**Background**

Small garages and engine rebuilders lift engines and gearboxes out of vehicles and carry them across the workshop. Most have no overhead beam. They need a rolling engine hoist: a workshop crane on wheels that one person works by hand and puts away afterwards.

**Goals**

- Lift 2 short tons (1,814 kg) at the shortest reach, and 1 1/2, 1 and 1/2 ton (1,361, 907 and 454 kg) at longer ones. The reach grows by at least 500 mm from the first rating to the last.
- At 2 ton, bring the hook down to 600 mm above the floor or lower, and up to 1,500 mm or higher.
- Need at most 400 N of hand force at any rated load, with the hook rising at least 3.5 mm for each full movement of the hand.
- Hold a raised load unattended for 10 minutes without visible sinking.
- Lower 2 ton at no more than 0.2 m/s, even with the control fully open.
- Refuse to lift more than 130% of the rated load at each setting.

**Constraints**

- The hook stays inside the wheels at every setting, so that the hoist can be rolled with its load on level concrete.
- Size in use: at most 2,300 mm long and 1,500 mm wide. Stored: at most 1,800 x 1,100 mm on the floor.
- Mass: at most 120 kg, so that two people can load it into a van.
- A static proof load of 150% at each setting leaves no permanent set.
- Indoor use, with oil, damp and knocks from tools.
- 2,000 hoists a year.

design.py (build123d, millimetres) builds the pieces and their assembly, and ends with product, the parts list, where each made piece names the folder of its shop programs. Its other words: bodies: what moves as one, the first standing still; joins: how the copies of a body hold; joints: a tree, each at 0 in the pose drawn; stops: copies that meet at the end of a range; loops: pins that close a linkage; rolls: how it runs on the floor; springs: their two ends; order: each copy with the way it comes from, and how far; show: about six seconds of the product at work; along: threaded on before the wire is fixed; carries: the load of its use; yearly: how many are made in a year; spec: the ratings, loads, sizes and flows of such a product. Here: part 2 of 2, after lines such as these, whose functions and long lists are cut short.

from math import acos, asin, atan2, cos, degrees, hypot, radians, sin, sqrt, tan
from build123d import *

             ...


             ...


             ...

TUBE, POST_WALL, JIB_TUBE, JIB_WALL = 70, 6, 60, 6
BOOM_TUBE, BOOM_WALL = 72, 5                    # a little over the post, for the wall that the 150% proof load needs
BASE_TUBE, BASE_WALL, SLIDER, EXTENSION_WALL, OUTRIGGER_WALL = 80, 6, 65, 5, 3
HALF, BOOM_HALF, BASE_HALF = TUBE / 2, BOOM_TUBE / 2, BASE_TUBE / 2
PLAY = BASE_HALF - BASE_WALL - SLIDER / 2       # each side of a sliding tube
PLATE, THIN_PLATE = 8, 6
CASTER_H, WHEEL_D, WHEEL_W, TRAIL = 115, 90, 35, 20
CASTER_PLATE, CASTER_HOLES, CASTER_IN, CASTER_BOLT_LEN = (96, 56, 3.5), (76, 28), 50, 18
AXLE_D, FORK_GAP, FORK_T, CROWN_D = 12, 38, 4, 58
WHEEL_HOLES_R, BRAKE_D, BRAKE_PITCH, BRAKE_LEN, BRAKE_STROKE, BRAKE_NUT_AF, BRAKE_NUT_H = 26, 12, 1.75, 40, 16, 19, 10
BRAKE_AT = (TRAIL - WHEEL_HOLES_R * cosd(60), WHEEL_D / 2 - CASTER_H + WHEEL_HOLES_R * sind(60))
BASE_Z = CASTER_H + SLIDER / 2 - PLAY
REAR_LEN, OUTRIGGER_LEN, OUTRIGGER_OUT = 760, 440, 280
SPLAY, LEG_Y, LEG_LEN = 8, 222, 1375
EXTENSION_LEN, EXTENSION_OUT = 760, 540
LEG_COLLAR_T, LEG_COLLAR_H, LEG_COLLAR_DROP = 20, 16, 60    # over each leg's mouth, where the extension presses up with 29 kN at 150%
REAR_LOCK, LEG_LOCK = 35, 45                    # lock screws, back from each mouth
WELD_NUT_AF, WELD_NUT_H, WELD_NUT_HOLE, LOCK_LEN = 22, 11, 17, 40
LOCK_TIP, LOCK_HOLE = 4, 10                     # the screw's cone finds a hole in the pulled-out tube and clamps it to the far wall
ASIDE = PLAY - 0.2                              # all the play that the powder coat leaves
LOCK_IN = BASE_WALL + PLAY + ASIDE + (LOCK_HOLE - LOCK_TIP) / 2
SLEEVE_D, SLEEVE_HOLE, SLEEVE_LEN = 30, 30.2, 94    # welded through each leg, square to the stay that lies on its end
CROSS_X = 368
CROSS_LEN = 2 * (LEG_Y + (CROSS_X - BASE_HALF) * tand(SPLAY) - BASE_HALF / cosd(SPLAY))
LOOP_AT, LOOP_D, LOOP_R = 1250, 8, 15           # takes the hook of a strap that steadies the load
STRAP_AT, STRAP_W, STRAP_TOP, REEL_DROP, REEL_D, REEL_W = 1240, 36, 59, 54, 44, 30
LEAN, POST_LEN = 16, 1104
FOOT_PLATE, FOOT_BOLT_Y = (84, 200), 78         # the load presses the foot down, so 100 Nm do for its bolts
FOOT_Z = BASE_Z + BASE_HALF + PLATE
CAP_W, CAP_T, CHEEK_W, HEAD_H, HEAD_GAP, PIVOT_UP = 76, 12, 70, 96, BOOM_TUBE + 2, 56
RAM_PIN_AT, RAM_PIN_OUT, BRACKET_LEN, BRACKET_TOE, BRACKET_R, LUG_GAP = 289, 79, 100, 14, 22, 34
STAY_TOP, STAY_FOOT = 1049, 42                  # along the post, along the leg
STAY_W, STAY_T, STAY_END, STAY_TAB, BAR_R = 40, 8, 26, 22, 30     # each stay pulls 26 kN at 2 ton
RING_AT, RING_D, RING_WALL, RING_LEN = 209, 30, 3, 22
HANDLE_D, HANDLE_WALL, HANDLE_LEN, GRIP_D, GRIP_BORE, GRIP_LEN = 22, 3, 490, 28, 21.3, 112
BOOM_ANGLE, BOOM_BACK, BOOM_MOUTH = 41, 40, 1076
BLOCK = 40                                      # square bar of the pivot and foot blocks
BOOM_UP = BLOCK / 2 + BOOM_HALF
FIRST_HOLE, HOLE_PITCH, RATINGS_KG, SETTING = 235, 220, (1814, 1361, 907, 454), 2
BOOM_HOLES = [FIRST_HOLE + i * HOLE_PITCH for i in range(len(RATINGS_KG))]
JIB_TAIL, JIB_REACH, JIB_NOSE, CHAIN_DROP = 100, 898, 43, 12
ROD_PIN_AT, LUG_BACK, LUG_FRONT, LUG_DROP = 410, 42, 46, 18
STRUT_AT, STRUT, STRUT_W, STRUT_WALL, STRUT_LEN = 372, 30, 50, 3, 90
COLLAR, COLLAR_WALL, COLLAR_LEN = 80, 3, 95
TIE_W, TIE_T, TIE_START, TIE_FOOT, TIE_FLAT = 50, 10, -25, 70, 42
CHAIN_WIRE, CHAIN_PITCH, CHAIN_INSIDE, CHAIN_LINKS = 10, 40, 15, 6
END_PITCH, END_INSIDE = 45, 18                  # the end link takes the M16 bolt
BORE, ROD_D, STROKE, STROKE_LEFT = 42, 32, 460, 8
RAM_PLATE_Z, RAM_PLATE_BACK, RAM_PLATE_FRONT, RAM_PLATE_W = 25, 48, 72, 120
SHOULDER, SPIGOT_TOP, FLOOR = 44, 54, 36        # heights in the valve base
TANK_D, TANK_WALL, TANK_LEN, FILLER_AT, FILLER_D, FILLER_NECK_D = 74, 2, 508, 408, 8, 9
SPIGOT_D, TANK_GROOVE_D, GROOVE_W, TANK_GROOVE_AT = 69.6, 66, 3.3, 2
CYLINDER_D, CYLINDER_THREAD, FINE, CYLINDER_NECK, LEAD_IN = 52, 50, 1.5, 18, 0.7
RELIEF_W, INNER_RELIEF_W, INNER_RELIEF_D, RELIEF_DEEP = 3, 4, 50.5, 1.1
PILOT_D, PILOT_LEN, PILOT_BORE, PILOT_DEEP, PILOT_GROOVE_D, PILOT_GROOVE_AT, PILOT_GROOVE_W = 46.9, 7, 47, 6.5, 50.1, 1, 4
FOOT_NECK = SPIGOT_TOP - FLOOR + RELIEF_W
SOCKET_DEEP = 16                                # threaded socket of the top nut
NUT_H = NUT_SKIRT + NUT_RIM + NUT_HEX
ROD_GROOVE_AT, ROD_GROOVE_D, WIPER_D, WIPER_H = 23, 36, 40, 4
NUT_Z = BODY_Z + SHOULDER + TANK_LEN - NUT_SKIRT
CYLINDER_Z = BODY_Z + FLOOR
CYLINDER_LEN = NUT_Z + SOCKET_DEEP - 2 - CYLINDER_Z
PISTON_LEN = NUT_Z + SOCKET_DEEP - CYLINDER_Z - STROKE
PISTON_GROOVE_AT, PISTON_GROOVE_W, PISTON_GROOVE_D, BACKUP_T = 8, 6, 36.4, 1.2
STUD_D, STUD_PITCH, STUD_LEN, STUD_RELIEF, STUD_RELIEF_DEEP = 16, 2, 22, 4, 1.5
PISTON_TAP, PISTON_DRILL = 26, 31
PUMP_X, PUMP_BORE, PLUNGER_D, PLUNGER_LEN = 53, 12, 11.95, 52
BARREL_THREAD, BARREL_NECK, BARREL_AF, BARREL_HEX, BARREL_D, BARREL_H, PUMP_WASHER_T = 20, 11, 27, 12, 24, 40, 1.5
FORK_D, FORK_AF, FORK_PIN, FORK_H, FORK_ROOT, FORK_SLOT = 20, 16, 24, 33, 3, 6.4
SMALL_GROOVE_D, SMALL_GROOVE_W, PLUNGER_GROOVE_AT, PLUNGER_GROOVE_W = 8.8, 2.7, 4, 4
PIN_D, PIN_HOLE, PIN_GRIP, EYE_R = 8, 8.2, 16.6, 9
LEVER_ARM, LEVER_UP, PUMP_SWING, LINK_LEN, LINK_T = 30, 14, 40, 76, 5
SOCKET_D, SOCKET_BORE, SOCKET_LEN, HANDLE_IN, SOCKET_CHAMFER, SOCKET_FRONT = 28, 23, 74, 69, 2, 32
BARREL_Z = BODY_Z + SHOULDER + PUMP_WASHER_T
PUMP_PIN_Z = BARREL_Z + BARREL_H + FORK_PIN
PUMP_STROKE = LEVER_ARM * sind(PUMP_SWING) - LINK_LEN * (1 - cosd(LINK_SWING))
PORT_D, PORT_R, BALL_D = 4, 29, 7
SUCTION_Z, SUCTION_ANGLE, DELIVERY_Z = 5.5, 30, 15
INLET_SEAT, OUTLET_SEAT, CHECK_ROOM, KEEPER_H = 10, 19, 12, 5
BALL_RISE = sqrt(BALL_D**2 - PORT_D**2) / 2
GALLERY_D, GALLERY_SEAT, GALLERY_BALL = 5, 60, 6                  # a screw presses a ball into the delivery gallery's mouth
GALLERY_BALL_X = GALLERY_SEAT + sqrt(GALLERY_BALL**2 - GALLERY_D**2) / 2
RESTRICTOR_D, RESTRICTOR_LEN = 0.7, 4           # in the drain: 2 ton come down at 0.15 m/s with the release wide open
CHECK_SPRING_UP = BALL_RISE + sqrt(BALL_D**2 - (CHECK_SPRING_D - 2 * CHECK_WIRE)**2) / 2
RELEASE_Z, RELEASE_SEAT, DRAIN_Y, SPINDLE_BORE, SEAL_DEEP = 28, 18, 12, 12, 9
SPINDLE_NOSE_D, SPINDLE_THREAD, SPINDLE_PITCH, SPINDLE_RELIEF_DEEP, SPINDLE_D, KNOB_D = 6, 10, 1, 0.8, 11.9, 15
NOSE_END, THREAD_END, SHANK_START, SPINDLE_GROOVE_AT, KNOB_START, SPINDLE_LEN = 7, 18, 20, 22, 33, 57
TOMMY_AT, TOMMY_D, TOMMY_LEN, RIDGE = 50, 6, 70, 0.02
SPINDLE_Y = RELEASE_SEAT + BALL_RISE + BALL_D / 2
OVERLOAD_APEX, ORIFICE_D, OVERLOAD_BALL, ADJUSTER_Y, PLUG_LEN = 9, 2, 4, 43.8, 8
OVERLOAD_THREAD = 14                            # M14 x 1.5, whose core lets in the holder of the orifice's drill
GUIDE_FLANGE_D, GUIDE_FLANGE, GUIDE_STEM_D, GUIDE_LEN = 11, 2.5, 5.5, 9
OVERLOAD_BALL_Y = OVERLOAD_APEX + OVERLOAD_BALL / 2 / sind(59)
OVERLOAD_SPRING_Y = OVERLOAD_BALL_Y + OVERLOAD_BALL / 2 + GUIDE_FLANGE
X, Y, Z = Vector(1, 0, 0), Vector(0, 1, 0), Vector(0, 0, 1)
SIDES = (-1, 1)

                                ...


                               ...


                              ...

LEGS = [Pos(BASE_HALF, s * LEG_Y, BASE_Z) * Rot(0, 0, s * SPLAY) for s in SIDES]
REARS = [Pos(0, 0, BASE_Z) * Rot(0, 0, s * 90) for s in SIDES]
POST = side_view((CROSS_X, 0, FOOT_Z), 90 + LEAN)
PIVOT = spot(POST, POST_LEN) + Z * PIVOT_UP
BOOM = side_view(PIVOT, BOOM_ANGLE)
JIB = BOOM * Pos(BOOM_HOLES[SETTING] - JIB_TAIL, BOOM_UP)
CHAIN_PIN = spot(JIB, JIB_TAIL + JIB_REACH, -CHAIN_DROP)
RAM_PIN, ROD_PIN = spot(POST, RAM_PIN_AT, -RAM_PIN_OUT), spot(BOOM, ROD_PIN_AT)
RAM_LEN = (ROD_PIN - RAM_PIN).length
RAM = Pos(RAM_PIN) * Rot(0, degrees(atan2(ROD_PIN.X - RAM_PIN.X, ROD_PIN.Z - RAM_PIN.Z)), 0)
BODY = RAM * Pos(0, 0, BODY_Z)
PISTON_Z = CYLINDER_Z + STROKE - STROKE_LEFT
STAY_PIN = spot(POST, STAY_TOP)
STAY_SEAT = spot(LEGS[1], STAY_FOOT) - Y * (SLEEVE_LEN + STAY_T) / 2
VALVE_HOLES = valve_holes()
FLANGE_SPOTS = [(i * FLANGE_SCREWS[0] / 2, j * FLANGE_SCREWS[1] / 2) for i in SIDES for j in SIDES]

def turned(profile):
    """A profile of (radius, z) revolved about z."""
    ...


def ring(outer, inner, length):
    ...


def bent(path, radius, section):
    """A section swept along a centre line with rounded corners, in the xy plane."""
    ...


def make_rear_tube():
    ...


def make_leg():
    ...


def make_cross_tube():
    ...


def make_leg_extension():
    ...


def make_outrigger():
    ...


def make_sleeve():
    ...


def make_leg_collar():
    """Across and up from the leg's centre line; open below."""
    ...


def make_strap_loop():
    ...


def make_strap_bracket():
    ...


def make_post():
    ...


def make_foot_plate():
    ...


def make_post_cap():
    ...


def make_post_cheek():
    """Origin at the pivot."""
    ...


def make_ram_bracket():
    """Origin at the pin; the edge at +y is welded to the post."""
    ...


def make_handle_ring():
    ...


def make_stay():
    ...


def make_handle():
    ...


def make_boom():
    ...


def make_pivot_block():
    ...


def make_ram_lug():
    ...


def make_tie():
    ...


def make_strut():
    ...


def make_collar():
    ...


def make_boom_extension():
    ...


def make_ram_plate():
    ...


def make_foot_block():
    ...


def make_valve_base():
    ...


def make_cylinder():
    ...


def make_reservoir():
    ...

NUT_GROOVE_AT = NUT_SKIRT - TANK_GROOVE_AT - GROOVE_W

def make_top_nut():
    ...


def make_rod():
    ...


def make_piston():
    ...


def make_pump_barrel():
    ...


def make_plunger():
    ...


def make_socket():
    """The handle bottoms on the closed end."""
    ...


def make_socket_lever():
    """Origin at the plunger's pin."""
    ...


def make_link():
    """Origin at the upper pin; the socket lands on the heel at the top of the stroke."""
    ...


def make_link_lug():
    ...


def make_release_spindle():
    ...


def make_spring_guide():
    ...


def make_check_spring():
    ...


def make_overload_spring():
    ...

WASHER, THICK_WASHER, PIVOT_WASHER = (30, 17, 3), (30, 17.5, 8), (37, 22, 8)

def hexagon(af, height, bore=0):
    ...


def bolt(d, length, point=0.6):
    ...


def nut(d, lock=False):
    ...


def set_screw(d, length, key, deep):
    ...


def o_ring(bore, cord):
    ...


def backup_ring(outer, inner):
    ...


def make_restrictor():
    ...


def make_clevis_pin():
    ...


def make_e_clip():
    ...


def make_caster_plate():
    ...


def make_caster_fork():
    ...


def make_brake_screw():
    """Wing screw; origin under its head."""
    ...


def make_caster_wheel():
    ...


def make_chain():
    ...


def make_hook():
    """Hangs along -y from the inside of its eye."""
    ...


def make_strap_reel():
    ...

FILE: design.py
def make_strap():
    return bent([(-REEL_D / 2 * sind(40), -REEL_D / 2 * cosd(40)), (-44, -52), (-27, -66)], 8, Rectangle(25, 3))


def make_strap_hook():
    return bent([(-27, -66), (-14, -76.7), (0, -56), (0, -REEL_D / 2)], 9, Circle(2.5))

def make_grip():
    return turned([(GRIP_BORE / 2, -GRIP_LEN), (GRIP_D / 2, -GRIP_LEN), (GRIP_D / 2, 1), (GRIP_D / 2 - 2, 3), (0, 3), (0, 0), (GRIP_BORE / 2, 0)])


def make_filler_plug():
    return turned([(0, 3), (5, 3), (7, 2), (7, 0), (FILLER_NECK_D / 2, 0), (FILLER_NECK_D / 2, -2.4), (5.5, -2.4), (3, -6), (0, -6)])


def make_release_lever():
    r = TOMMY_D / 2
    return turned([(0, 0), (r - 0.6, 0), (r + RIDGE, 0.6), (r + RIDGE, KNOB_D), (r, KNOB_D + 1), (r, TOMMY_LEN - 0.6), (r - 0.6, TOMMY_LEN), (0, TOMMY_LEN)])


# Places of the copies
FLIP = Rot(180, 0, 0)
ALONG_X = Rot(0, 90, 0)
# The weight presses the sliding tubes against the top wall, and the lock screws against the far one
EXTENSIONS = [leg * Pos(LEG_LEN + EXTENSION_OUT - EXTENSION_LEN, s * ASIDE, PLAY) for leg, s in zip(LEGS, SIDES)]
OUTRIGGERS = [rear * Pos(REAR_LEN / 2 + OUTRIGGER_OUT - OUTRIGGER_LEN, s * ASIDE, PLAY) for rear, s in zip(REARS, SIDES)]
SLIDERS = EXTENSIONS + OUTRIGGERS
CASTERS = [p * Pos(length - CASTER_IN, 0, -SLIDER / 2) for p, length in zip(SLIDERS, [EXTENSION_LEN] * 2 + [OUTRIGGER_LEN] * 2)]
FORKS = [Pos(p.position) * Rot(0, 0, a) for p, a in zip(CASTERS, (0, 180, 180, 180))]
WHEELS = [p * Pos(TRAIL, 0, WHEEL_D / 2 - CASTER_H) * Rot(90, 0, 0) for p in FORKS]
BRAKES = [p * Pos(BRAKE_AT[0], s * (FORK_GAP / 2 + FORK_T), BRAKE_AT[1]) * Rot(-s * 90, 0, 0) for p in FORKS[:2] for s in SIDES]
CASTER_BOLTS = [p * Pos(i * CASTER_HOLES[0] / 2, j * CASTER_HOLES[1] / 2) for p in CASTERS for i in SIDES for j in SIDES]
CASTER_NUTS = [p * Pos(0, 0, wall) for p, wall in zip(CASTER_BOLTS, [EXTENSION_WALL] * 8 + [OUTRIGGER_WALL] * 8)]
LOCKS = [p * Pos(x, -s * BASE_HALF) * Rot(s * 90, 0, 0) for places, x in ((LEGS, LEG_LEN - LEG_LOCK), (REARS, REAR_LEN / 2 - REAR_LOCK))
         for p, s in zip(places, SIDES)]
STAYS = [Plane(STAY_PIN + Y * s * (HALF + STAY_T / 2), x_dir=down, z_dir=down.cross(Y * s)).location
         for down in [Vector(STAY_SEAT.X - STAY_PIN.X, 0, STAY_SEAT.Z - STAY_PIN.Z)] for s in SIDES]
SLEEVES = [Pos(spot(leg, STAY_FOOT) + Y * s * SLEEVE_LEN / 2) * Rot(-s * 90, 0, 0) for leg, s in zip(LEGS, SIDES)]
STRAP = LEGS[1] * Pos(STRAP_AT, BASE_HALF + LINK_T) * Rot(90, 0, 0)
REEL = STRAP * Pos(0, -REEL_DROP)
HANDLE = POST * Pos(HANDLE_D / 2 * tand(LEAN), 0, HALF + RING_D / 2) * ALONG_X
CHAIN_TOP = side_view(CHAIN_PIN + Z * 8.1, 0)

PISTON = RAM * Pos(0, 0, PISTON_Z)
TOP_NUT = RAM * Pos(0, 0, NUT_Z)
PLUNGER = RAM * Pos(PUMP_X, 0, BARREL_Z + BARREL_H)
LEVER = RAM * Pos(PUMP_X, 0, PUMP_PIN_Z) * Plane.YZ.location
PUMP_PINS = [LEVER, LEVER * Pos(LEVER_ARM, 0), LEVER * Pos(LEVER_ARM, -LINK_LEN)]
SEATS = [BODY * Pos(PUMP_X, 0, INLET_SEAT), BODY * Pos(0, 0, OUTLET_SEAT)]
RELEASE = BODY * Pos(0, 0, RELEASE_Z) * Rot(90, 0, 0)
OVERLOAD = BODY * Pos(0, 0, DELIVERY_Z) * Rot(-90, 0, 0)
PLUG = BODY * Plane(VALVE_HOLES["suction"]["at"], z_dir=-VALVE_HOLES["suction"]["along"]).location * Pos(0, 0, -0.7)
GALLERY = BODY * Pos(GALLERY_BALL_X, 0, DELIVERY_Z) * ALONG_X

# Through bolts: place of the head, grip, thread, length, washer
LUG_GRIP, HEAD_GRIP = LUG_GAP + 2 * PLATE, HEAD_GAP + 2 * THIN_PLATE
BOLTS = {
    "pivot": (BOOM * Pos(0, 0, HEAD_GRIP / 2), HEAD_GRIP, 20, 140, PIVOT_WASHER),
    "ram foot": (side_view(RAM_PIN, 0) * FLIP * Pos(0, 0, LUG_GRIP / 2), LUG_GRIP, 16, 90, THICK_WASHER),
    "rod": (BOOM * Pos(ROD_PIN_AT, 0, LUG_GRIP / 2), LUG_GRIP, 16, 90, THICK_WASHER),
    "chain": (side_view(CHAIN_PIN, 0) * Pos(0, 0, JIB_TUBE / 2), JIB_TUBE, 16, 100, THICK_WASHER),
    "stay top": (POST * Pos(STAY_TOP, 0, HALF + STAY_T), TUBE + 2 * STAY_T, 16, 130, THICK_WASHER),
    **{f"stay {s}": (p, SLEEVE_LEN + STAY_T, 16, 150, THICK_WASHER) for p, s in zip(SLEEVES, SIDES)},
    "reach": (JIB * Pos(JIB_TAIL, 0, BOOM_HALF), BOOM_TUBE, 16, 100, WASHER),
    **{f"post {s}": (Pos(CROSS_X, s * FOOT_BOLT_Y, FOOT_Z), BASE_TUBE + PLATE, 16, 110, WASHER) for s in SIDES},
}
LOCKED, PLAIN = ("ram foot", "rod", "chain", "stay top", "stay -1", "stay 1"), ("reach", "post -1", "post 1")


def heads(*names):
    return [place * bolt(d, length) for place, _, d, length, _ in map(BOLTS.get, names)]


def washers(*names):
    return [place * Pos(0, 0, -grip) * FLIP * ring(*washer) for place, grip, _, _, washer in map(BOLTS.get, names)]


def nuts(*names, lock=False):
    return [place * Pos(0, 0, -grip - washer[2]) * FLIP * nut(d, lock) for place, grip, d, _, washer in map(BOLTS.get, names)]


def copies(part, places):
    return [place * part for place in places]


if __name__ == "__main__":
    assembly = Compound(children=[
        REARS[1] * Pos(-REAR_LEN / 2, 0) * make_rear_tube(),  # Rear tube-1
        *copies(make_leg(), [LEGS[0] * FLIP, LEGS[1]]),  # Leg
        Pos(CROSS_X, -CROSS_LEN / 2, BASE_Z) * Rot(0, 0, 90) * make_cross_tube(),  # Cross tube-1
        *copies(make_sleeve(), [p * FLIP for p in SLEEVES]),  # Sleeve
        *copies(make_leg_collar(), [leg * Pos(LEG_LEN - LEG_COLLAR_T, 0, 0) * Plane.YZ.location for leg in LEGS]),  # Leg collar
        *copies(hexagon(WELD_NUT_AF, WELD_NUT_H, 14), LOCKS),  # Weld nut
        *copies(bolt(14, LOCK_LEN, (14 - LOCK_TIP) / 2), [p * Pos(0, 0, LOCK_LEN - LOCK_IN) for p in LOCKS]),  # Lock screw
        LEGS[0] * Pos(LOOP_AT, -BASE_HALF - LOOP_D / 2) * Rot(90, 0, 0) * make_strap_loop(),  # Strap loop-1
        STRAP * make_strap_bracket(),  # Strap bracket-1
        REEL * FLIP * make_strap_reel(),  # Strap reel-1
        REEL * Pos(0, 0, -REEL_W / 2) * make_strap(),  # Strap-1
        REEL * Pos(0, 0, -REEL_W / 2) * make_strap_hook(),  # Strap hook-1
        *copies(make_leg_extension(), EXTENSIONS),  # Leg extension
        *copies(make_outrigger(), OUTRIGGERS),  # Outrigger
        *copies(make_caster_plate(), CASTERS),  # Caster plate
        *copies(make_caster_fork(), FORKS),  # Caster fork
        *copies(make_caster_wheel(), WHEELS),  # Caster wheel
        *copies(hexagon(BRAKE_NUT_AF, BRAKE_NUT_H, BRAKE_D), BRAKES),  # Brake nut
        *copies(make_brake_screw(), [p * Pos(0, 0, BRAKE_NUT_H + BRAKE_STROKE) for p in BRAKES]),  # Brake screw
        *copies(bolt(8, CASTER_BOLT_LEN), [p * Pos(0, 0, -CASTER_PLATE[2]) * FLIP for p in CASTER_BOLTS]),  # Caster bolt
        *copies(nut(8, lock=True), CASTER_NUTS + [REEL * Pos(0, 0, LINK_T)]),  # Lock nut M8
        Pos(CROSS_X, 0, FOOT_Z - PLATE) * make_foot_plate(),  # Foot plate-1
        POST * make_post(),  # Post-1
        Pos(spot(POST, POST_LEN)) * make_post_cap(),  # Post cap-1

        *copies(make_post_cheek(), [side_view(PIVOT, 0) * Pos(0, 0, z) for z in (HEAD_GAP / 2, -HEAD_GRIP / 2)]),  # Post cheek
        *copies(make_ram_bracket(), [POST * Pos(RAM_PIN_AT, -RAM_PIN_OUT, z) for z in (LUG_GAP / 2, -LUG_GRIP / 2)]),  # Ram bracket
        POST * Pos(RING_AT - RING_LEN / 2, 0, HALF + RING_D / 2) * ALONG_X * make_handle_ring(),  # Handle ring-1
        HANDLE * make_handle(),  # Handle-1
        HANDLE * Pos(0, 0, HANDLE_LEN) * make_grip(),  # Grip-1
        *copies(make_stay(), STAYS),  # Stay
        BOOM * Pos(-BOOM_BACK, BOOM_UP) * make_boom(),  # Boom-1
        BOOM * make_pivot_block(),  # Pivot block-1
        *copies(make_ram_lug(), [BOOM * Pos(ROD_PIN_AT, 0, z) for z in (LUG_GAP / 2, -LUG_GRIP / 2)]),  # Ram lug
        BOOM * Pos(STRUT_AT, BOOM_UP + BOOM_HALF) * Rot(0, 0, 90) * make_strut(),  # Strut-1
        BOOM * Pos(0, BOOM_UP + BOOM_HALF + TIE_T / 2) * make_tie(),  # Tie-1
        BOOM * Pos(BOOM_MOUTH - COLLAR_LEN, BOOM_UP + COLLAR / 2 - COLLAR_WALL - BOOM_HALF) * make_collar(),  # Collar-1
        JIB * make_boom_extension(),  # Boom extension-1
        CHAIN_TOP * make_chain(),  # Chain-1
        CHAIN_TOP * Pos(0, 0.1 - END_PITCH - CHAIN_LINKS * CHAIN_PITCH) * Rot(0, 90, 0) * make_hook(),  # Hook-1
        *heads("pivot"),  # Pivot bolt
        *heads("ram foot", "rod"),  # Ram bolt
        *heads("reach"),  # Reach bolt
        *heads("chain"),  # Chain bolt
        *heads("post -1", "post 1"),  # Post bolt
        *heads("stay top"),  # Stay top bolt
        *heads("stay -1", "stay 1"),  # Stay bolt
        *washers("pivot"),  # Washer M20
        *washers(*LOCKED),  # Thick washer M16
        *washers(*PLAIN),  # Washer M16
        *nuts("pivot", lock=True),  # Lock nut M20
        *nuts(*LOCKED, lock=True),  # Lock nut M16
        *nuts(*PLAIN),  # Nut M16
        RAM * Pos(0, 0, RAM_PLATE_Z) * make_ram_plate(),  # Ram plate-1
        RAM * Pos(0, 0, RAM_PLATE_Z - BLOCK / 2) * Rot(90, 0, 0) * make_foot_block(),  # Foot block-1
        PUMP_PINS[2] * Pos(0, 0, -THIN_PLATE / 2) * make_link_lug(),  # Link lug-1
        BODY * make_valve_base(),  # Valve base-1
        *copies(turned([(0, 0), (6.72, 0), (3, -3.72), (3, -16), (0, -16)]), [RAM * Pos(x, y, RAM_PLATE_Z) * FLIP for x, y in FLANGE_SPOTS]),  # Base screw
        *copies(Sphere(BALL_D / 2), [p * Pos(0, 0, BALL_RISE) for p in SEATS + [RELEASE * Pos(0, 0, RELEASE_SEAT)]]),  # Valve ball
        *copies(make_check_spring(), [p * Pos(0, 0, CHECK_SPRING_UP) for p in SEATS]),  # Check spring
        SEATS[1] * Pos(0, 0, CHECK_ROOM + KEEPER_H) * set_screw(10, KEEPER_H, 5, KEEPER_H),  # Hollow screw-1
        PLUG * set_screw(6, PLUG_LEN, 3, 3.1),  # Passage plug-1
        GALLERY * Sphere(GALLERY_BALL / 2),  # Gallery ball-1
        GALLERY * Pos(0, 0, GALLERY_BALL / 2 + PLUG_LEN) * set_screw(8, PLUG_LEN, 4, 3.1),  # Gallery screw-1
        BODY * Pos(0, -DRAIN_Y, FLOOR) * make_restrictor(),  # Restrictor-1
        OVERLOAD * Pos(0, 0, OVERLOAD_BALL_Y) * Sphere(OVERLOAD_BALL / 2),  # Overload ball-1
        OVERLOAD * Pos(0, 0, OVERLOAD_SPRING_Y - GUIDE_FLANGE) * make_spring_guide(),  # Spring guide-1
        OVERLOAD * Pos(0, 0, OVERLOAD_SPRING_Y) * make_overload_spring(),  # Overload spring-1
        *copies(set_screw(OVERLOAD_THREAD, PLUG_LEN, 6, 3.1), [OVERLOAD * Pos(0, 0, ADJUSTER_Y + i * PLUG_LEN) for i in (0, 1)]),  # Overload screw
        RELEASE * Pos(0, 0, SPINDLE_Y) * make_release_spindle(),  # Release spindle-1
        RELEASE * Pos(0, -KNOB_D / 2, SPINDLE_Y + TOMMY_AT) * Rot(-90, 0, 0) * make_release_lever(),  # Release lever-1
        *copies(o_ring(8.5, 2), [RELEASE * Pos(0, 0, SPINDLE_Y + SPINDLE_GROOVE_AT + SMALL_GROOVE_W / 2),
                                 PLUNGER * Pos(0, 0, PLUNGER_GROOVE_AT + SMALL_GROOVE_W / 2 - PLUNGER_LEN)]),  # Small seal
        BODY * Pos(0, 0, FLOOR + PILOT_GROOVE_AT + SMALL_GROOVE_W / 2) * o_ring(PILOT_BORE, 2),  # Cylinder gasket-1
        BODY * Pos(0, 0, FLOOR + PILOT_GROOVE_AT + PILOT_GROOVE_W - BACKUP_T) * backup_ring(PILOT_GROOVE_D, PILOT_D),  # Cylinder backup ring-1
        RAM * Pos(0, 0, CYLINDER_Z) * make_cylinder(),  # Cylinder-1
        BODY * Pos(0, 0, SHOULDER) * make_reservoir(),  # Reservoir-1
        *copies(o_ring(66, 2.5), [BODY * Pos(0, 0, SHOULDER + TANK_GROOVE_AT + GROOVE_W / 2), TOP_NUT * Pos(0, 0, NUT_GROOVE_AT + GROOVE_W / 2)]),  # Tank seal
        BODY * Pos(0, -TANK_D / 2, SHOULDER + FILLER_AT) * Rot(90, 0, 0) * make_filler_plug(),  # Filler plug-1
        TOP_NUT * make_top_nut(),  # Top nut-1
        TOP_NUT * Pos(0, 0, ROD_GROOVE_AT + GROOVE_W / 2) * o_ring(32, 2.5),  # Rod seal-1
        TOP_NUT * Pos(0, 0, NUT_H - WIPER_H) * ring(WIPER_D + 0.3, ROD_D - 0.3, WIPER_H),  # Wiper-1
        PISTON * make_piston(),  # Piston-1
        PISTON * Pos(0, 0, PISTON_GROOVE_AT + (PISTON_GROOVE_W - BACKUP_T) / 2) * o_ring(36, 3.5),  # Piston seal-1
        PISTON * Pos(0, 0, PISTON_GROOVE_AT + PISTON_GROOVE_W - BACKUP_T) * backup_ring(BORE, PISTON_GROOVE_D),  # Piston backup ring-1
        PISTON * Pos(0, 0, PISTON_LEN) * make_rod(),  # Rod-1
        BODY * Pos(PUMP_X, 0, SHOULDER) * ring(26, BARREL_THREAD + 0.3, PUMP_WASHER_T),  # Pump gasket-1
        RAM * Pos(PUMP_X, 0, BARREL_Z) * make_pump_barrel(),  # Pump barrel-1
        PLUNGER * make_plunger(),  # Plunger-1
        PLUNGER * Pos(0, 0, PLUNGER_GROOVE_AT + PLUNGER_GROOVE_W - BACKUP_T - PLUNGER_LEN) * backup_ring(PUMP_BORE, SMALL_GROOVE_D),  # Plunger backup ring-1
        LEVER * Pos(0, 0, -THIN_PLATE / 2) * make_socket_lever(),  # Socket lever-1
        LEVER * Pos(-SOCKET_FRONT, LEVER_UP + SOCKET_D / 2) * ALONG_X * make_socket(),  # Socket-1
        *copies(make_link(), [PUMP_PINS[1] * Pos(0, 0, z) for z in (FORK_SLOT / 2, -FORK_SLOT / 2 - LINK_T)]),  # Link
        *copies(make_clevis_pin(), [p * Pos(0, 0, PIN_GRIP / 2) for p in PUMP_PINS]),  # Pump pin
        *copies(make_e_clip(), [p * Pos(0, 0, -PIN_GRIP / 2 - 0.72) * Rot(0, 0, 180) for p in PUMP_PINS]),  # Pin clip
    ])

GREEN, YELLOW, BLACK = "#14604f paint", "#f7b514 paint", "blackened steel"
S235, S355 = "mild steel S235", "structural steel S355"


def made(material, finish, *names):
    return {n: {"folder": n.lower().replace(" ", "_"), "material": material, "finish": finish} for n in names}

def thread(male, d, pitch, z0, z1):
    return {"male": male, "d": d, "pitch": pitch, "from": [0, 0, z0], "to": [0, 0, z1]}


def bought(name, finish=None, material=None, **more):
    return {"bought": name, **({"finish": finish} if finish else {}), **({"material": material} if material else {}), **more}


def hinge_bolt(name):
    """ISO 4014: the thread is 2 d + 6 long, and 2 d + 12 on bolts over 125."""
    d, length = BOLTS[name][2:4]
    plain = length - 2 * d - (6 if length <= 125 else 12)
    return bought(f"hexagon bolt ISO 4014 M{d}x{length} 10.9", BLACK, "bolt steel 23MnB4", threads=[thread(True, d, {16: 2, 20: 2.5}[d], -plain, -length)])


CASTER = "heavy swivel caster, 90 x 35 ductile iron wheel, 900 kg, fork drilled for wing screws, front pair with weld nuts M12"
CHAIN, LOAD_STRAP = "grade 8 chain 10 x 40 with end link and forged eye hook, 2 t", "retracting load strap 25 mm with snap hook"
pieces = {
    **made(S355, GREEN, "Rear tube", "Leg", "Cross tube", "Post", "Stay", "Boom", "Tie", "Strut", "Collar"),
    **made(S355, YELLOW, "Leg extension", "Outrigger", "Boom extension"),
    **made(S355, GREEN, "Sleeve", "Leg collar", "Strap loop", "Foot plate", "Post cap", "Post cheek", "Ram bracket", "Pivot block", "Ram lug",
           "Ram plate", "Foot block", "Link lug", "Socket", "Socket lever", "Link"),
    **made(S355, YELLOW, "Handle"),
    **made(S235, GREEN, "Strap bracket", "Handle ring", "Reservoir"),
    **made("steel C45", GREEN, "Valve base", "Top nut", "Pump barrel"),
    **made("alloy steel 42CrMo4", GREEN, "Plunger", "Release spindle"),
    **made("alloy steel 42CrMo4", "steel", "Cylinder"),
    **made("steel C45", "chrome", "Rod"),
    **made("ductile iron", "cast iron", "Piston"),
    **made("free-cutting steel 11SMnPb30", "steel", "Spring guide"),
    **made("spring steel", "steel", "Check spring", "Overload spring"),
    "Weld nut": bought("hexagon weld nut DIN 929 M14", GREEN, "steel", threads=[thread(False, 14, 2, 0, WELD_NUT_H)]),
    "Lock screw": bought("hexagon screw M14x40 8.8 with cone point", BLACK, "bolt steel 23MnB4", threads=[thread(True, 14, 2, 0, (14 - LOCK_TIP) / 2 - LOCK_LEN)]),
    "Strap reel": bought(LOAD_STRAP, "grey paint", "steel", grams=150, threads=[thread(True, 8, 1.25, 0, -15)]),
    "Strap": bought(LOAD_STRAP, "black fabric", "fabric"),
    "Strap hook": bought(LOAD_STRAP, BLACK, "steel"),
    "Caster plate": bought(CASTER, "zinc steel", "steel"),
    "Caster fork": bought(CASTER, "zinc steel", "steel"),
    "Caster wheel": bought(CASTER, "black paint", "ductile iron"),
    "Brake nut": bought(CASTER, "zinc steel", "steel", threads=[thread(False, BRAKE_D, BRAKE_PITCH, 0, BRAKE_NUT_H)]),
    "Brake screw": bought("wing screw M12x40 with nylon patch", "zinc steel", "steel", threads=[thread(True, BRAKE_D, BRAKE_PITCH, 0, 1 - BRAKE_LEN)]),
    "Caster bolt": bought(f"ISO4017 M8x{CASTER_BOLT_LEN}"),
    "Lock nut M8": bought("ISO7040 M8"),
    "Grip": bought("push-on handle grip for 22 mm tube", "black rubber", "rubber"),
    "Chain": bought(CHAIN, "zinc steel", "alloy steel 42CrMo4"),
    "Hook": bought(CHAIN, "zinc steel", "alloy steel 42CrMo4"),
    "Pivot bolt": hinge_bolt("pivot"),
    "Ram bolt": hinge_bolt("rod"),
    "Chain bolt": hinge_bolt("chain"),
    "Stay top bolt": hinge_bolt("stay top"),
    "Stay bolt": hinge_bolt("stay 1"),
    "Reach bolt": bought("ISO4017 M16x100", BLACK),
    "Post bolt": bought("ISO4017 M16x110", BLACK),
    "Washer M16": bought("ISO7089 M16", BLACK),
    "Thick washer M16": bought("thick washer DIN 7989 for M16", BLACK, "steel"),
    "Washer M20": bought("thick washer DIN 7989 for M20", BLACK, "steel"),
    **{f"Lock nut M{d}": bought(f"ISO7040 M{d}", BLACK) for d in (16, 20)},
    "Nut M16": bought("ISO4032 M16", BLACK),
    "Base screw": bought("ISO10642 M6x16"),
    "Valve ball": bought("BALL 7"),
    "Overload ball": bought("BALL 4"),
    "Hollow screw": bought("hollow lock screw M10x5", "steel", "steel", threads=[thread(True, 10, 1.5, 0, -KEEPER_H)]),
    "Passage plug": bought("ISO4026 M6x8"),
    "Gallery ball": bought("BALL 6"),
    "Gallery screw": bought("ISO4026 M8x8"),
    "Restrictor": bought("slotted cheese-head orifice screw M5x4 with 0.7 mm bore", "steel", "steel", threads=[thread(True, 5, 0.8, 0, -RESTRICTOR_LEN)]),
    "Overload screw": bought("hexagon socket set screw M14x1.5x8, flat point", BLACK, "steel", threads=[thread(True, OVERLOAD_THREAD, FINE, 0, -PLUG_LEN)]),
    "Release lever": bought("grooved pin ISO 8745 6 x 70", GREEN, "steel"),
    "Small seal": bought("ORING 8.5x2", material="rubber NBR"),
    "Tank seal": bought("ORING 66x2.5", material="rubber NBR"),
    "Rod seal": bought("ORING 32x2.5", material="rubber NBR"),
    "Piston seal": bought("ORING 36x3.5", material="rubber NBR"),
    "Piston backup ring": bought("split PTFE backup ring 36.4 x 42 x 1.2", "white plastic", "PTFE", flexible=True),
    "Plunger backup ring": bought("split PTFE backup ring 8.8 x 12 x 1.2", "white plastic", "PTFE", flexible=True),
    "Cylinder backup ring": bought("split PTFE backup ring 46.9 x 50.1 x 1.2", "white plastic", "PTFE", flexible=True),
    "Wiper": bought("rod wiper 32 x 40 x 4", "black rubber", "rubber NBR"),
    "Filler plug": bought("push-in oil filler plug for an 8 mm hole", "black rubber", "rubber NBR"),
    "Cylinder gasket": bought("ORING 47x2", material="rubber NBR"),
    "Pump gasket": bought("copper sealing ring DIN 7603 A 20x26", "copper", "copper"),
    "Pump pin": bought("hardened clevis pin with groove 8 x 20", "zinc steel", "alloy steel 42CrMo4"),
    "Pin clip": bought("DIN6799 6"),
}
for name, *cut in (
        ("Valve base", thread(False, CYLINDER_THREAD, FINE, FLOOR + PILOT_DEEP + RELIEF_W, SPIGOT_TOP),
         *[{"male": False, "d": h["tap"], "pitch": h["pitch"], "from": h["at"], "to": h["at"] + h["along"] * h["tap_depth"]}
           for h in (VALVE_HOLES["pump"], VALVE_HOLES["spindle"], VALVE_HOLES["overload"])]),
        ("Cylinder", thread(True, CYLINDER_THREAD, FINE, PILOT_LEN, FOOT_NECK - RELIEF_W),
         thread(True, CYLINDER_THREAD, FINE, CYLINDER_LEN - CYLINDER_NECK + RELIEF_W, CYLINDER_LEN)),
        ("Top nut", thread(False, CYLINDER_THREAD, FINE, 0, SOCKET_DEEP - INNER_RELIEF_W)),
        ("Rod", thread(True, STUD_D, STUD_PITCH, -STUD_LEN, -STUD_RELIEF)),
        ("Piston", thread(False, STUD_D, STUD_PITCH, PISTON_LEN - PISTON_TAP, PISTON_LEN)),
        ("Pump barrel", thread(True, BARREL_THREAD, FINE, -BARREL_NECK, -RELIEF_W)),
        ("Release spindle", thread(True, SPINDLE_THREAD, SPINDLE_PITCH, NOSE_END, THREAD_END))):
    pieces[name]["threads"] = cut


def some(name, *numbers):
    return [f"{name}-{n}" for n in numbers]


def put(names, side=None, travel=60, **more):
    return {"put": [names] if isinstance(names, str) else names, **({"from": side, "travel": travel} if side else {}), **more}


def group(name, *steps):
    return {"group": name, "steps": list(steps)}


def joint(name, kind, on, place, axis, span=None, **more):
    return {"name": name, "type": kind, "on": on, "moves": name, "at": place, "axis": axis, **({"range": span} if span else {}), **more}


def bolted(name, head, *rest):
    """Steps that push a through bolt in and fit its washer and nut."""
    out = way(BOLTS[name][0], z=1)
    return [put(head, out, BOLTS[name][3] + 5), *[put(n, -out, 60) for n in rest]]


def caster_steps(i):
    """A ring spanner holds the nuts through the tube's end, the inner pair first; the bolts pass between wheel and plate."""
    along, across = way(CASTERS[i], x=1), way(CASTERS[i], y=1)
    brakes = [k for k in (2 * i + 1, 2 * i + 2) if k <= len(BRAKES)]
    return [put(SLIDER_NAMES[i]), put([f"Caster {part}-{i + 1}" for part in ("plate", "fork", "wheel")] + some("Brake nut", *brakes), -Z),
            *[step for k, side in enumerate(SIDES * 2, 4 * i + 1) for step in (
                put(f"Caster bolt-{k}", path=[-Z * (CASTER_BOLT_LEN + 0.1), across * 40 * side]), put(f"Lock nut M8-{k}", path=[Z * 13, along * 110]))],
            *[put(f"Brake screw-{k}", way(BRAKES[k - 1], z=1), BRAKE_LEN + 5) for k in brakes]]


def boom_at(angle):
    """Joint values with the boom at this angle to the floor and the chain plumb."""
    return {"rod": (spot(side_view(PIVOT, angle), ROD_PIN_AT) - RAM_PIN).length - RAM_LEN, "chain": BOOM_ANGLE - angle}


SLIDER_NAMES = some("Leg extension", 1, 2) + some("Outrigger", 1, 2)
SLIDER_BODIES = ["near leg", "far leg", "near outrigger", "far outrigger"]

SLIDER_TRAVEL = [out - CASTER_IN - CASTER_PLATE[0] / 2 for out in (EXTENSION_OUT, EXTENSION_OUT, OUTRIGGER_OUT, OUTRIGGER_OUT)]
SLIDER_TUBES = ["Leg-1", "Leg-2", "Rear tube-1", "Rear tube-1"]
UP, AHEAD, POST_UP, BOOM_OUT, BOOM_TOP = way(RAM, z=1), way(RAM, x=1), way(POST, x=1), way(BOOM, x=1), way(BOOM, y=1)
JIB_IN = BOOM_HOLES[SETTING] + JIB_REACH - END_INSIDE / 2 - CHAIN_WIRE - BOOM_MOUTH
BALL_LIFT, OVERLOAD_LIFT, OFF_THREAD, BOLT_OUT, LOCK_CLEAR = 2, 0.6, 5220, 105, 1800
RAM_BAR = 510                                   # the ram's own rating, 8 ton
IN_PUMP, IN_CYLINDER, IN_TANK = spot(BODY, PUMP_X, 0, SHOULDER - 13), spot(BODY, 0, 0, FLOOR + 20), spot(BODY, -30, 0, SPIGOT_TOP + 20)

product = {
    "name": "Engine hoist, 2 ton, with telescoping legs",
    "yearly": 2000,
    "pieces": pieces,
    "bodies": {
        "frame": ["Rear tube-1"],
        "boom": ["Boom-1", "Pivot block-1", "Ram lug-1", "Ram lug-2", "Strut-1", "Tie-1", "Collar-1", "Ram bolt-2", "Thick washer M16-2", "Lock nut M16-2"],
        "reach bolt": ["Reach bolt-1"],
        "reach nut": ["Nut M16-1", "Washer M16-1"],
        "extension": ["Boom extension-1", "Chain bolt-1", "Thick washer M16-3", "Lock nut M16-3"],
        "chain": ["Chain-1", "Hook-1"],
        "ram": ["Ram plate-1", "Foot block-1", "Link lug-1", "Valve base-1", *some("Base screw", 1, 2, 3, 4), *some("Check spring", 1, 2),
                "Hollow screw-1", "Passage plug-1", "Gallery ball-1", "Gallery screw-1", "Restrictor-1", "Overload spring-1", *some("Overload screw", 1, 2),
                "Cylinder gasket-1", "Cylinder-1", "Reservoir-1", *some("Tank seal", 1, 2), "Filler plug-1", "Top nut-1", "Rod seal-1",
                "Cylinder backup ring-1", "Wiper-1", "Pump gasket-1", "Pump barrel-1"],
        "rod": ["Rod-1", "Piston-1", "Piston seal-1", "Piston backup ring-1"],
        "link": [*some("Link", 1, 2), *some("Pump pin", 2, 3), *some("Pin clip", 2, 3)],
        "pump": ["Socket-1", "Socket lever-1"],
        "plunger": ["Plunger-1", "Small seal-2", "Plunger backup ring-1", "Pump pin-1", "Pin clip-1"],
        "release": ["Release spindle-1", "Release lever-1", "Small seal-1"],
        "inlet ball": ["Valve ball-1"],
        "outlet ball": ["Valve ball-2"],
        "release ball": ["Valve ball-3"],
        "overload": ["Overload ball-1", "Spring guide-1"],
        "handle": ["Handle-1", "Grip-1"],
        **{body: [SLIDER_NAMES[i], f"Caster plate-{i + 1}", *[f"{n}-{4 * i + k}" for n in ("Caster bolt", "Lock nut M8") for k in (1, 2, 3, 4)]]
           for i, body in enumerate(SLIDER_BODIES)},
        **{f"{body} {i}": [f"{name}-{i}"] for body, name in (("lock", "Lock screw"), ("swivel", "Caster fork"), ("wheel", "Caster wheel")) for i in (1, 2, 3, 4)},
        **{f"swivel {i}": [f"Caster fork-{i}", *some("Brake nut", 2 * i - 1, 2 * i)] for i in (1, 2)},
        **{f"brake {k}": [f"Brake screw-{k}"] for k in (1, 2, 3, 4)},
    },
    "joins": [
        # MIG welds; those of the socket stop short of the links' heels
        *[[a, b, "weld"] for b, others in {
            "Rear tube-1": ["Leg-1", "Leg-2", "Weld nut-3", "Weld nut-4"],
            "Leg-1": ["Cross tube-1", "Weld nut-1", "Sleeve-1", "Leg collar-1", "Strap loop-1"],
            "Leg-2": ["Cross tube-1", "Weld nut-2", "Sleeve-2", "Leg collar-2", "Strap bracket-1"],
            "Post-1": ["Foot plate-1", "Post cap-1", "Ram bracket-1", "Ram bracket-2", "Handle ring-1"],
            "Post cap-1": ["Post cheek-1", "Post cheek-2"],
            "Boom-1": ["Pivot block-1", "Ram lug-1", "Ram lug-2", "Strut-1", "Tie-1", "Collar-1"],
            "Strut-1": ["Tie-1"],
            "Ram plate-1": ["Foot block-1", "Link lug-1"],
            "Socket-1": ["Socket lever-1"]}.items() for a in others],
        *[[f"Brake nut-{k}", f"Caster fork-{(k + 1) // 2}", "weld"] for k in (1, 2, 3, 4)],     # bought so
        ["Grip-1", "Handle-1", "press"],
        ["Release lever-1", "Release spindle-1", "press"],
        ["Wiper-1", "Top nut-1", "press"],
        ["Filler plug-1", "Reservoir-1", "snap"],
    ],
    "joints": [
        joint("boom", "hinge", "frame", PIVOT, -Y),
        joint("ram", "hinge", "frame", RAM_PIN, Y),
        joint("rod", "slide", "ram", ROD_PIN, UP, [STROKE_LEFT - STROKE, STROKE_LEFT], holds_by=["Piston seal-1", "Cylinder-1"]),
        # The reach bolt is a shear pin, and its nut only snug
        joint("reach bolt", "slide", "boom", spot(JIB, JIB_TAIL), -Y, [0, BOLT_OUT], comes_out=True, after={"reach nut": OFF_THREAD}),
        joint("reach nut", "screw", "reach bolt", spot(JIB, JIB_TAIL), Y, [0, OFF_THREAD], pitch=2, comes_out=True),
        joint("extension", "slide", "boom", JIB.position, BOOM_OUT, [-JIB_IN, BOOM_HOLES[-1] - BOOM_HOLES[SETTING]], comes_out=True,
              after={**boom_at(0), "reach nut": OFF_THREAD, "reach bolt": BOLT_OUT}, holds_by=["Reach bolt-1", "Boom extension-1"]),
        joint("chain", "hinge", "extension", CHAIN_PIN, -Y, slack=True),
        joint("link", "hinge", "ram", PUMP_PINS[2].position, AHEAD),
        joint("pump", "hinge", "link", PUMP_PINS[1].position, -AHEAD),
        joint("plunger", "slide", "ram", PLUNGER.position, UP, [0, PUMP_STROKE], holds_by="hand"),
        joint("release", "screw", "ram", RELEASE.position, -Y, [0, (THREAD_END - NOSE_END + 1) * 360], pitch=SPINDLE_PITCH, comes_out=True, holds_by=["Small seal-1", "Valve base-1"]),
        joint("release ball", "slide", "ram", spot(RELEASE, z=RELEASE_SEAT), -Y, [0, SPINDLE_PITCH], after={"release": 360}, holds_by="load"),
        joint("inlet ball", "slide", "ram", SEATS[0].position, UP, [0, BALL_LIFT], holds_by="load"),
        joint("outlet ball", "slide", "ram", SEATS[1].position, UP, [0, BALL_LIFT], holds_by="load"),
        joint("overload", "slide", "ram", spot(OVERLOAD, z=OVERLOAD_BALL_Y), Y, [0, OVERLOAD_LIFT], holds_by="load"),
        joint("handle", "slide", "frame", HANDLE.position, POST_UP, [0, RING_AT], lifts_off=True),
        *[j for i, body in enumerate(SLIDER_BODIES) for j in (
            joint(f"lock {i + 1}", "screw", "frame", LOCKS[i].position, way(LOCKS[i], z=1), [0, (WELD_NUT_H + LOCK_IN) / 2 * 360], pitch=2, comes_out=True),
            joint(body, "slide", "frame", SLIDERS[i].position, way(SLIDERS[i], x=1), [-SLIDER_TRAVEL[i], 0], comes_out=True,
                  after={f"lock {i + 1}": LOCK_CLEAR}, holds_by=[f"Lock screw-{i + 1}", SLIDER_NAMES[i]]),
            joint(f"swivel {i + 1}", "hinge", body, CASTERS[i].position, Z),
            joint(f"wheel {i + 1}", "hinge", f"swivel {i + 1}", WHEELS[i].position, Y))],
        *[joint(f"brake {k}", "screw", f"swivel {(k + 1) // 2}", p.position, way(p, z=1),
                [-BRAKE_STROKE / BRAKE_PITCH * 360, (BRAKE_LEN - BRAKE_STROKE) / BRAKE_PITCH * 360], pitch=BRAKE_PITCH, comes_out=True,
                holds_by=[f"Brake screw-{k}", f"Brake nut-{k}"]) for k, p in enumerate(BRAKES, 1)],
    ],
    "loops": [{"between": ["rod", "boom"], "at": ROD_PIN, "axis": Y}, {"between": ["plunger", "pump"], "at": LEVER.position, "axis": AHEAD}],
    "stops": [
        {"joint": "rod", "at": STROKE_LEFT - STROKE, "between": ["Piston-1", "Valve base-1"]},
        {"joint": "rod", "at": STROKE_LEFT, "between": ["Piston-1", "Top nut-1"]},
        {"joint": "extension", "at": -JIB_IN, "between": ["Chain-1", "Boom-1"]},
        {"joint": "handle", "at": 0, "between": ["Handle-1", "Foot plate-1"]},
        {"joint": "plunger", "at": 0, "between": ["Plunger-1", "Pump barrel-1"]},
        {"joint": "plunger", "at": PUMP_STROKE, "between": ["Socket-1", "Link-1"]},
        {"joint": "release", "at": 0, "between": ["Release spindle-1", "Valve ball-3"]},
        *[{"joint": f"brake {k}", "at": -BRAKE_STROKE / BRAKE_PITCH * 360, "between": [f"Brake screw-{k}", f"Brake nut-{k}"]} for k in (1, 2, 3, 4)],
        *[{"joint": f"lock {i}", "at": 0, "between": [f"Lock screw-{i}", name]} for i, name in enumerate(SLIDER_NAMES, 1)],
        *[{"joint": body, "at": -SLIDER_TRAVEL[i], "between": [f"Caster plate-{i + 1}", SLIDER_TUBES[i]]} for i, body in enumerate(SLIDER_BODIES)],
    ],
    "springs": [
        *[{"copy": f"Check spring-{i + 1}", "from": [ball, spot(SEATS[i], z=CHECK_SPRING_UP)], "to": ["ram", spot(SEATS[i], z=CHECK_ROOM)]}
          for i, ball in enumerate(("inlet ball", "outlet ball"))],
        {"copy": "Overload spring-1", "from": ["overload", spot(OVERLOAD, z=OVERLOAD_SPRING_Y)], "to": ["ram", spot(OVERLOAD, z=ADJUSTER_Y - PLUG_LEN)]},
    ],
    "rolls": {"along": X, "wheels": [[f"wheel {i}", f"Caster wheel-{i}"] for i in (1, 2, 3, 4)]},
    "order": [
        put("Rear tube-1"), put(some("Leg", 1, 2), X), put("Cross tube-1", Z, 90),
        *[put(f"Weld nut-{i + 1}", way(LOCKS[i], z=1), 20) for i in range(4)],
        *[put(f"Sleeve-{i + 1}", way(p, z=1), 100) for i, p in enumerate(SLEEVES)],
        put(some("Leg collar", 1, 2), Z, 90),
        put("Strap loop-1", -Y), put("Strap bracket-1", Y),
        group("post", put("Post-1"), put("Foot plate-1", -Z), put("Post cap-1", Z), put(some("Post cheek", 1, 2), Z),
              put(some("Ram bracket", 1, 2), X), put("Handle ring-1", -Y)),
        group("boom", put("Boom-1"), put("Collar-1", BOOM_OUT, 100), put(["Pivot block-1", *some("Ram lug", 1, 2)], -BOOM_TOP),
              put("Strut-1", BOOM_TOP), put("Tie-1", BOOM_TOP, 110)),
        group("ram plate", put("Ram plate-1"), put("Foot block-1", -UP), put("Link lug-1", UP)),
        group("socket", put("Socket lever-1"), put("Socket-1", UP)),
        group("spindle", put("Release spindle-1"), put("Release lever-1", -UP, TOMMY_LEN + 5), put("Small seal-1", Y, 30)),
        group("plunger", put("Plunger-1"), put("Plunger backup ring-1", -UP, 15), put("Small seal-2", -UP, 15)),
        group("rod", put("Piston-1"), put("Piston backup ring-1", -UP, 20), put("Piston seal-1", -UP, 20), put("Rod-1", UP, 30)),
        # The piston goes in at the cylinder's foot, so that its seal never passes the breather
        group("cylinder", put("Cylinder-1"), put("@rod", -UP, 1030)),
        group("top nut", put("Top nut-1"), put("Rod seal-1", UP, 20), put("Wiper-1", UP, 10), put("Tank seal-2", -UP, 25)),
        group("ram",
              put("Valve base-1"), put(some("Valve ball", 1, 2), UP), put(some("Check spring", 1, 2), UP), put(["Hollow screw-1", "Restrictor-1"], UP),
              put("Passage plug-1", way(PLUG, z=1), 15), put("Gallery ball-1", AHEAD, 15), put("Gallery screw-1", AHEAD, 15),
              *[put(n, Y) for n in ("Overload ball-1", "Spring guide-1", "Overload spring-1", "Overload screw-1", "Overload screw-2")],
              put("Valve ball-3", -Y), put("@spindle", -Y), put("@ram plate", -UP), put(some("Base screw", 1, 2, 3, 4), -UP, 20),
              put(["Pump gasket-1", "Cylinder gasket-1", "Tank seal-1"], UP, 25), put("Cylinder backup ring-1", UP, 25),
              put("Pump barrel-1", UP, 30), put("@cylinder", UP, 25),
              put("Reservoir-1", UP, 1020), put("@top nut", UP, 550), put("Filler plug-1", -Y, 10),
              put("@plunger", UP), put("@socket", UP), put("Link-1", AHEAD, 30), put("Link-2", Y, 40),
              put(some("Pump pin", 1, 2, 3), AHEAD, 30), put(some("Pin clip", 1, 2, 3), Y, 12)),

        *[step for i, body in enumerate(SLIDER_BODIES) for step in (group(body, *caster_steps(i)), put(f"@{body}", way(SLIDERS[i], x=1), 280))],
        put(["Strap reel-1", "Strap-1", "Strap hook-1"], way(LEGS[1], y=1)), put("Lock nut M8-17", way(LEGS[1], y=-1), 20),
        put("@post", Z), *bolted("post -1", "Post bolt-1", "Washer M16-2", "Nut M16-2"), *bolted("post 1", "Post bolt-2", "Washer M16-3", "Nut M16-3"),
        put(some("Stay", 1, 2), X), *bolted("stay top", "Stay top bolt-1", "Thick washer M16-4", "Lock nut M16-4"),
        *bolted("stay -1", "Stay bolt-1", "Thick washer M16-5", "Lock nut M16-5"), *bolted("stay 1", "Stay bolt-2", "Thick washer M16-6", "Lock nut M16-6"),
        *[put(f"Lock screw-{i + 1}", way(LOCKS[i], z=1), LOCK_LEN + 5) for i in range(4)],
        put("@ram", X, 100), *bolted("ram foot", "Ram bolt-1", "Thick washer M16-1", "Lock nut M16-1"),
        put("@boom", Z, 120), *bolted("pivot", "Pivot bolt-1", "Washer M20-1", "Lock nut M20-1"),
        *bolted("rod", "Ram bolt-2", "Thick washer M16-2", "Lock nut M16-2"),
        put("Boom extension-1", BOOM_OUT, 520), *bolted("reach", "Reach bolt-1", "Washer M16-1", "Nut M16-1"),
        put(["Chain-1", "Hook-1"], -Z), *bolted("chain", "Chain bolt-1", "Thick washer M16-3", "Lock nut M16-3"),
        group("handle", put("Handle-1"), put("Grip-1", POST_UP, 120)), put("@handle", POST_UP, RING_AT + RING_LEN),
    ],
    "show": [
        {"move": {"release": 360}, "seconds": 0.5},
        {"move": boom_at(-15), "seconds": 1.5},
        {"move": {"release": 0}, "seconds": 0.5},
        *[step for angle in (0, 14, 28, BOOM_ANGLE) for step in (
            {"move": {"plunger": PUMP_STROKE}, "seconds": 0.3}, {"move": {"plunger": 0, **boom_at(angle)}, "seconds": 0.5})],
        {"move": {"roll": 300}, "seconds": 1},
    ],
    "carries": [{"on": ["Hook-1"], "newtons": round(RATINGS_KG[SETTING] * 9.81)}],
    "spec": {
        "size": [2020, 1320, 2435],
        "loads": [{"on": "Boom extension-1", "newtons": round(RATINGS_KG[0] * 9.81), "way": -Z, "at": spot(BOOM, BOOM_HOLES[0] + JIB_REACH, BOOM_UP)},
                  {"in": "Cylinder-1", "bar": RAM_BAR}],
        "flows": [
            {"of": "oil", "bar": RAM_BAR, "in": IN_PUMP, "out": IN_CYLINDER, "open": {"outlet ball": BALL_LIFT}, "shut": {"outlet ball": 0}, "bore": 1},
            {"of": "oil", "bar": 1, "in": IN_TANK, "out": IN_PUMP, "open": {"inlet ball": BALL_LIFT}, "shut": {"inlet ball": 0}, "bore": 1},
            {"of": "oil", "bar": RAM_BAR, "in": IN_CYLINDER, "out": IN_TANK,
             "open": {"release": 360, "release ball": SPINDLE_PITCH}, "shut": {"release": 0, "release ball": 0}, "bore": 0.5},
            {"of": "oil", "bar": RAM_BAR, "in": IN_PUMP, "out": IN_TANK, "open": {"overload": OVERLOAD_LIFT}, "shut": {"overload": 0}, "bore": 0.3},
        ],
    },
}
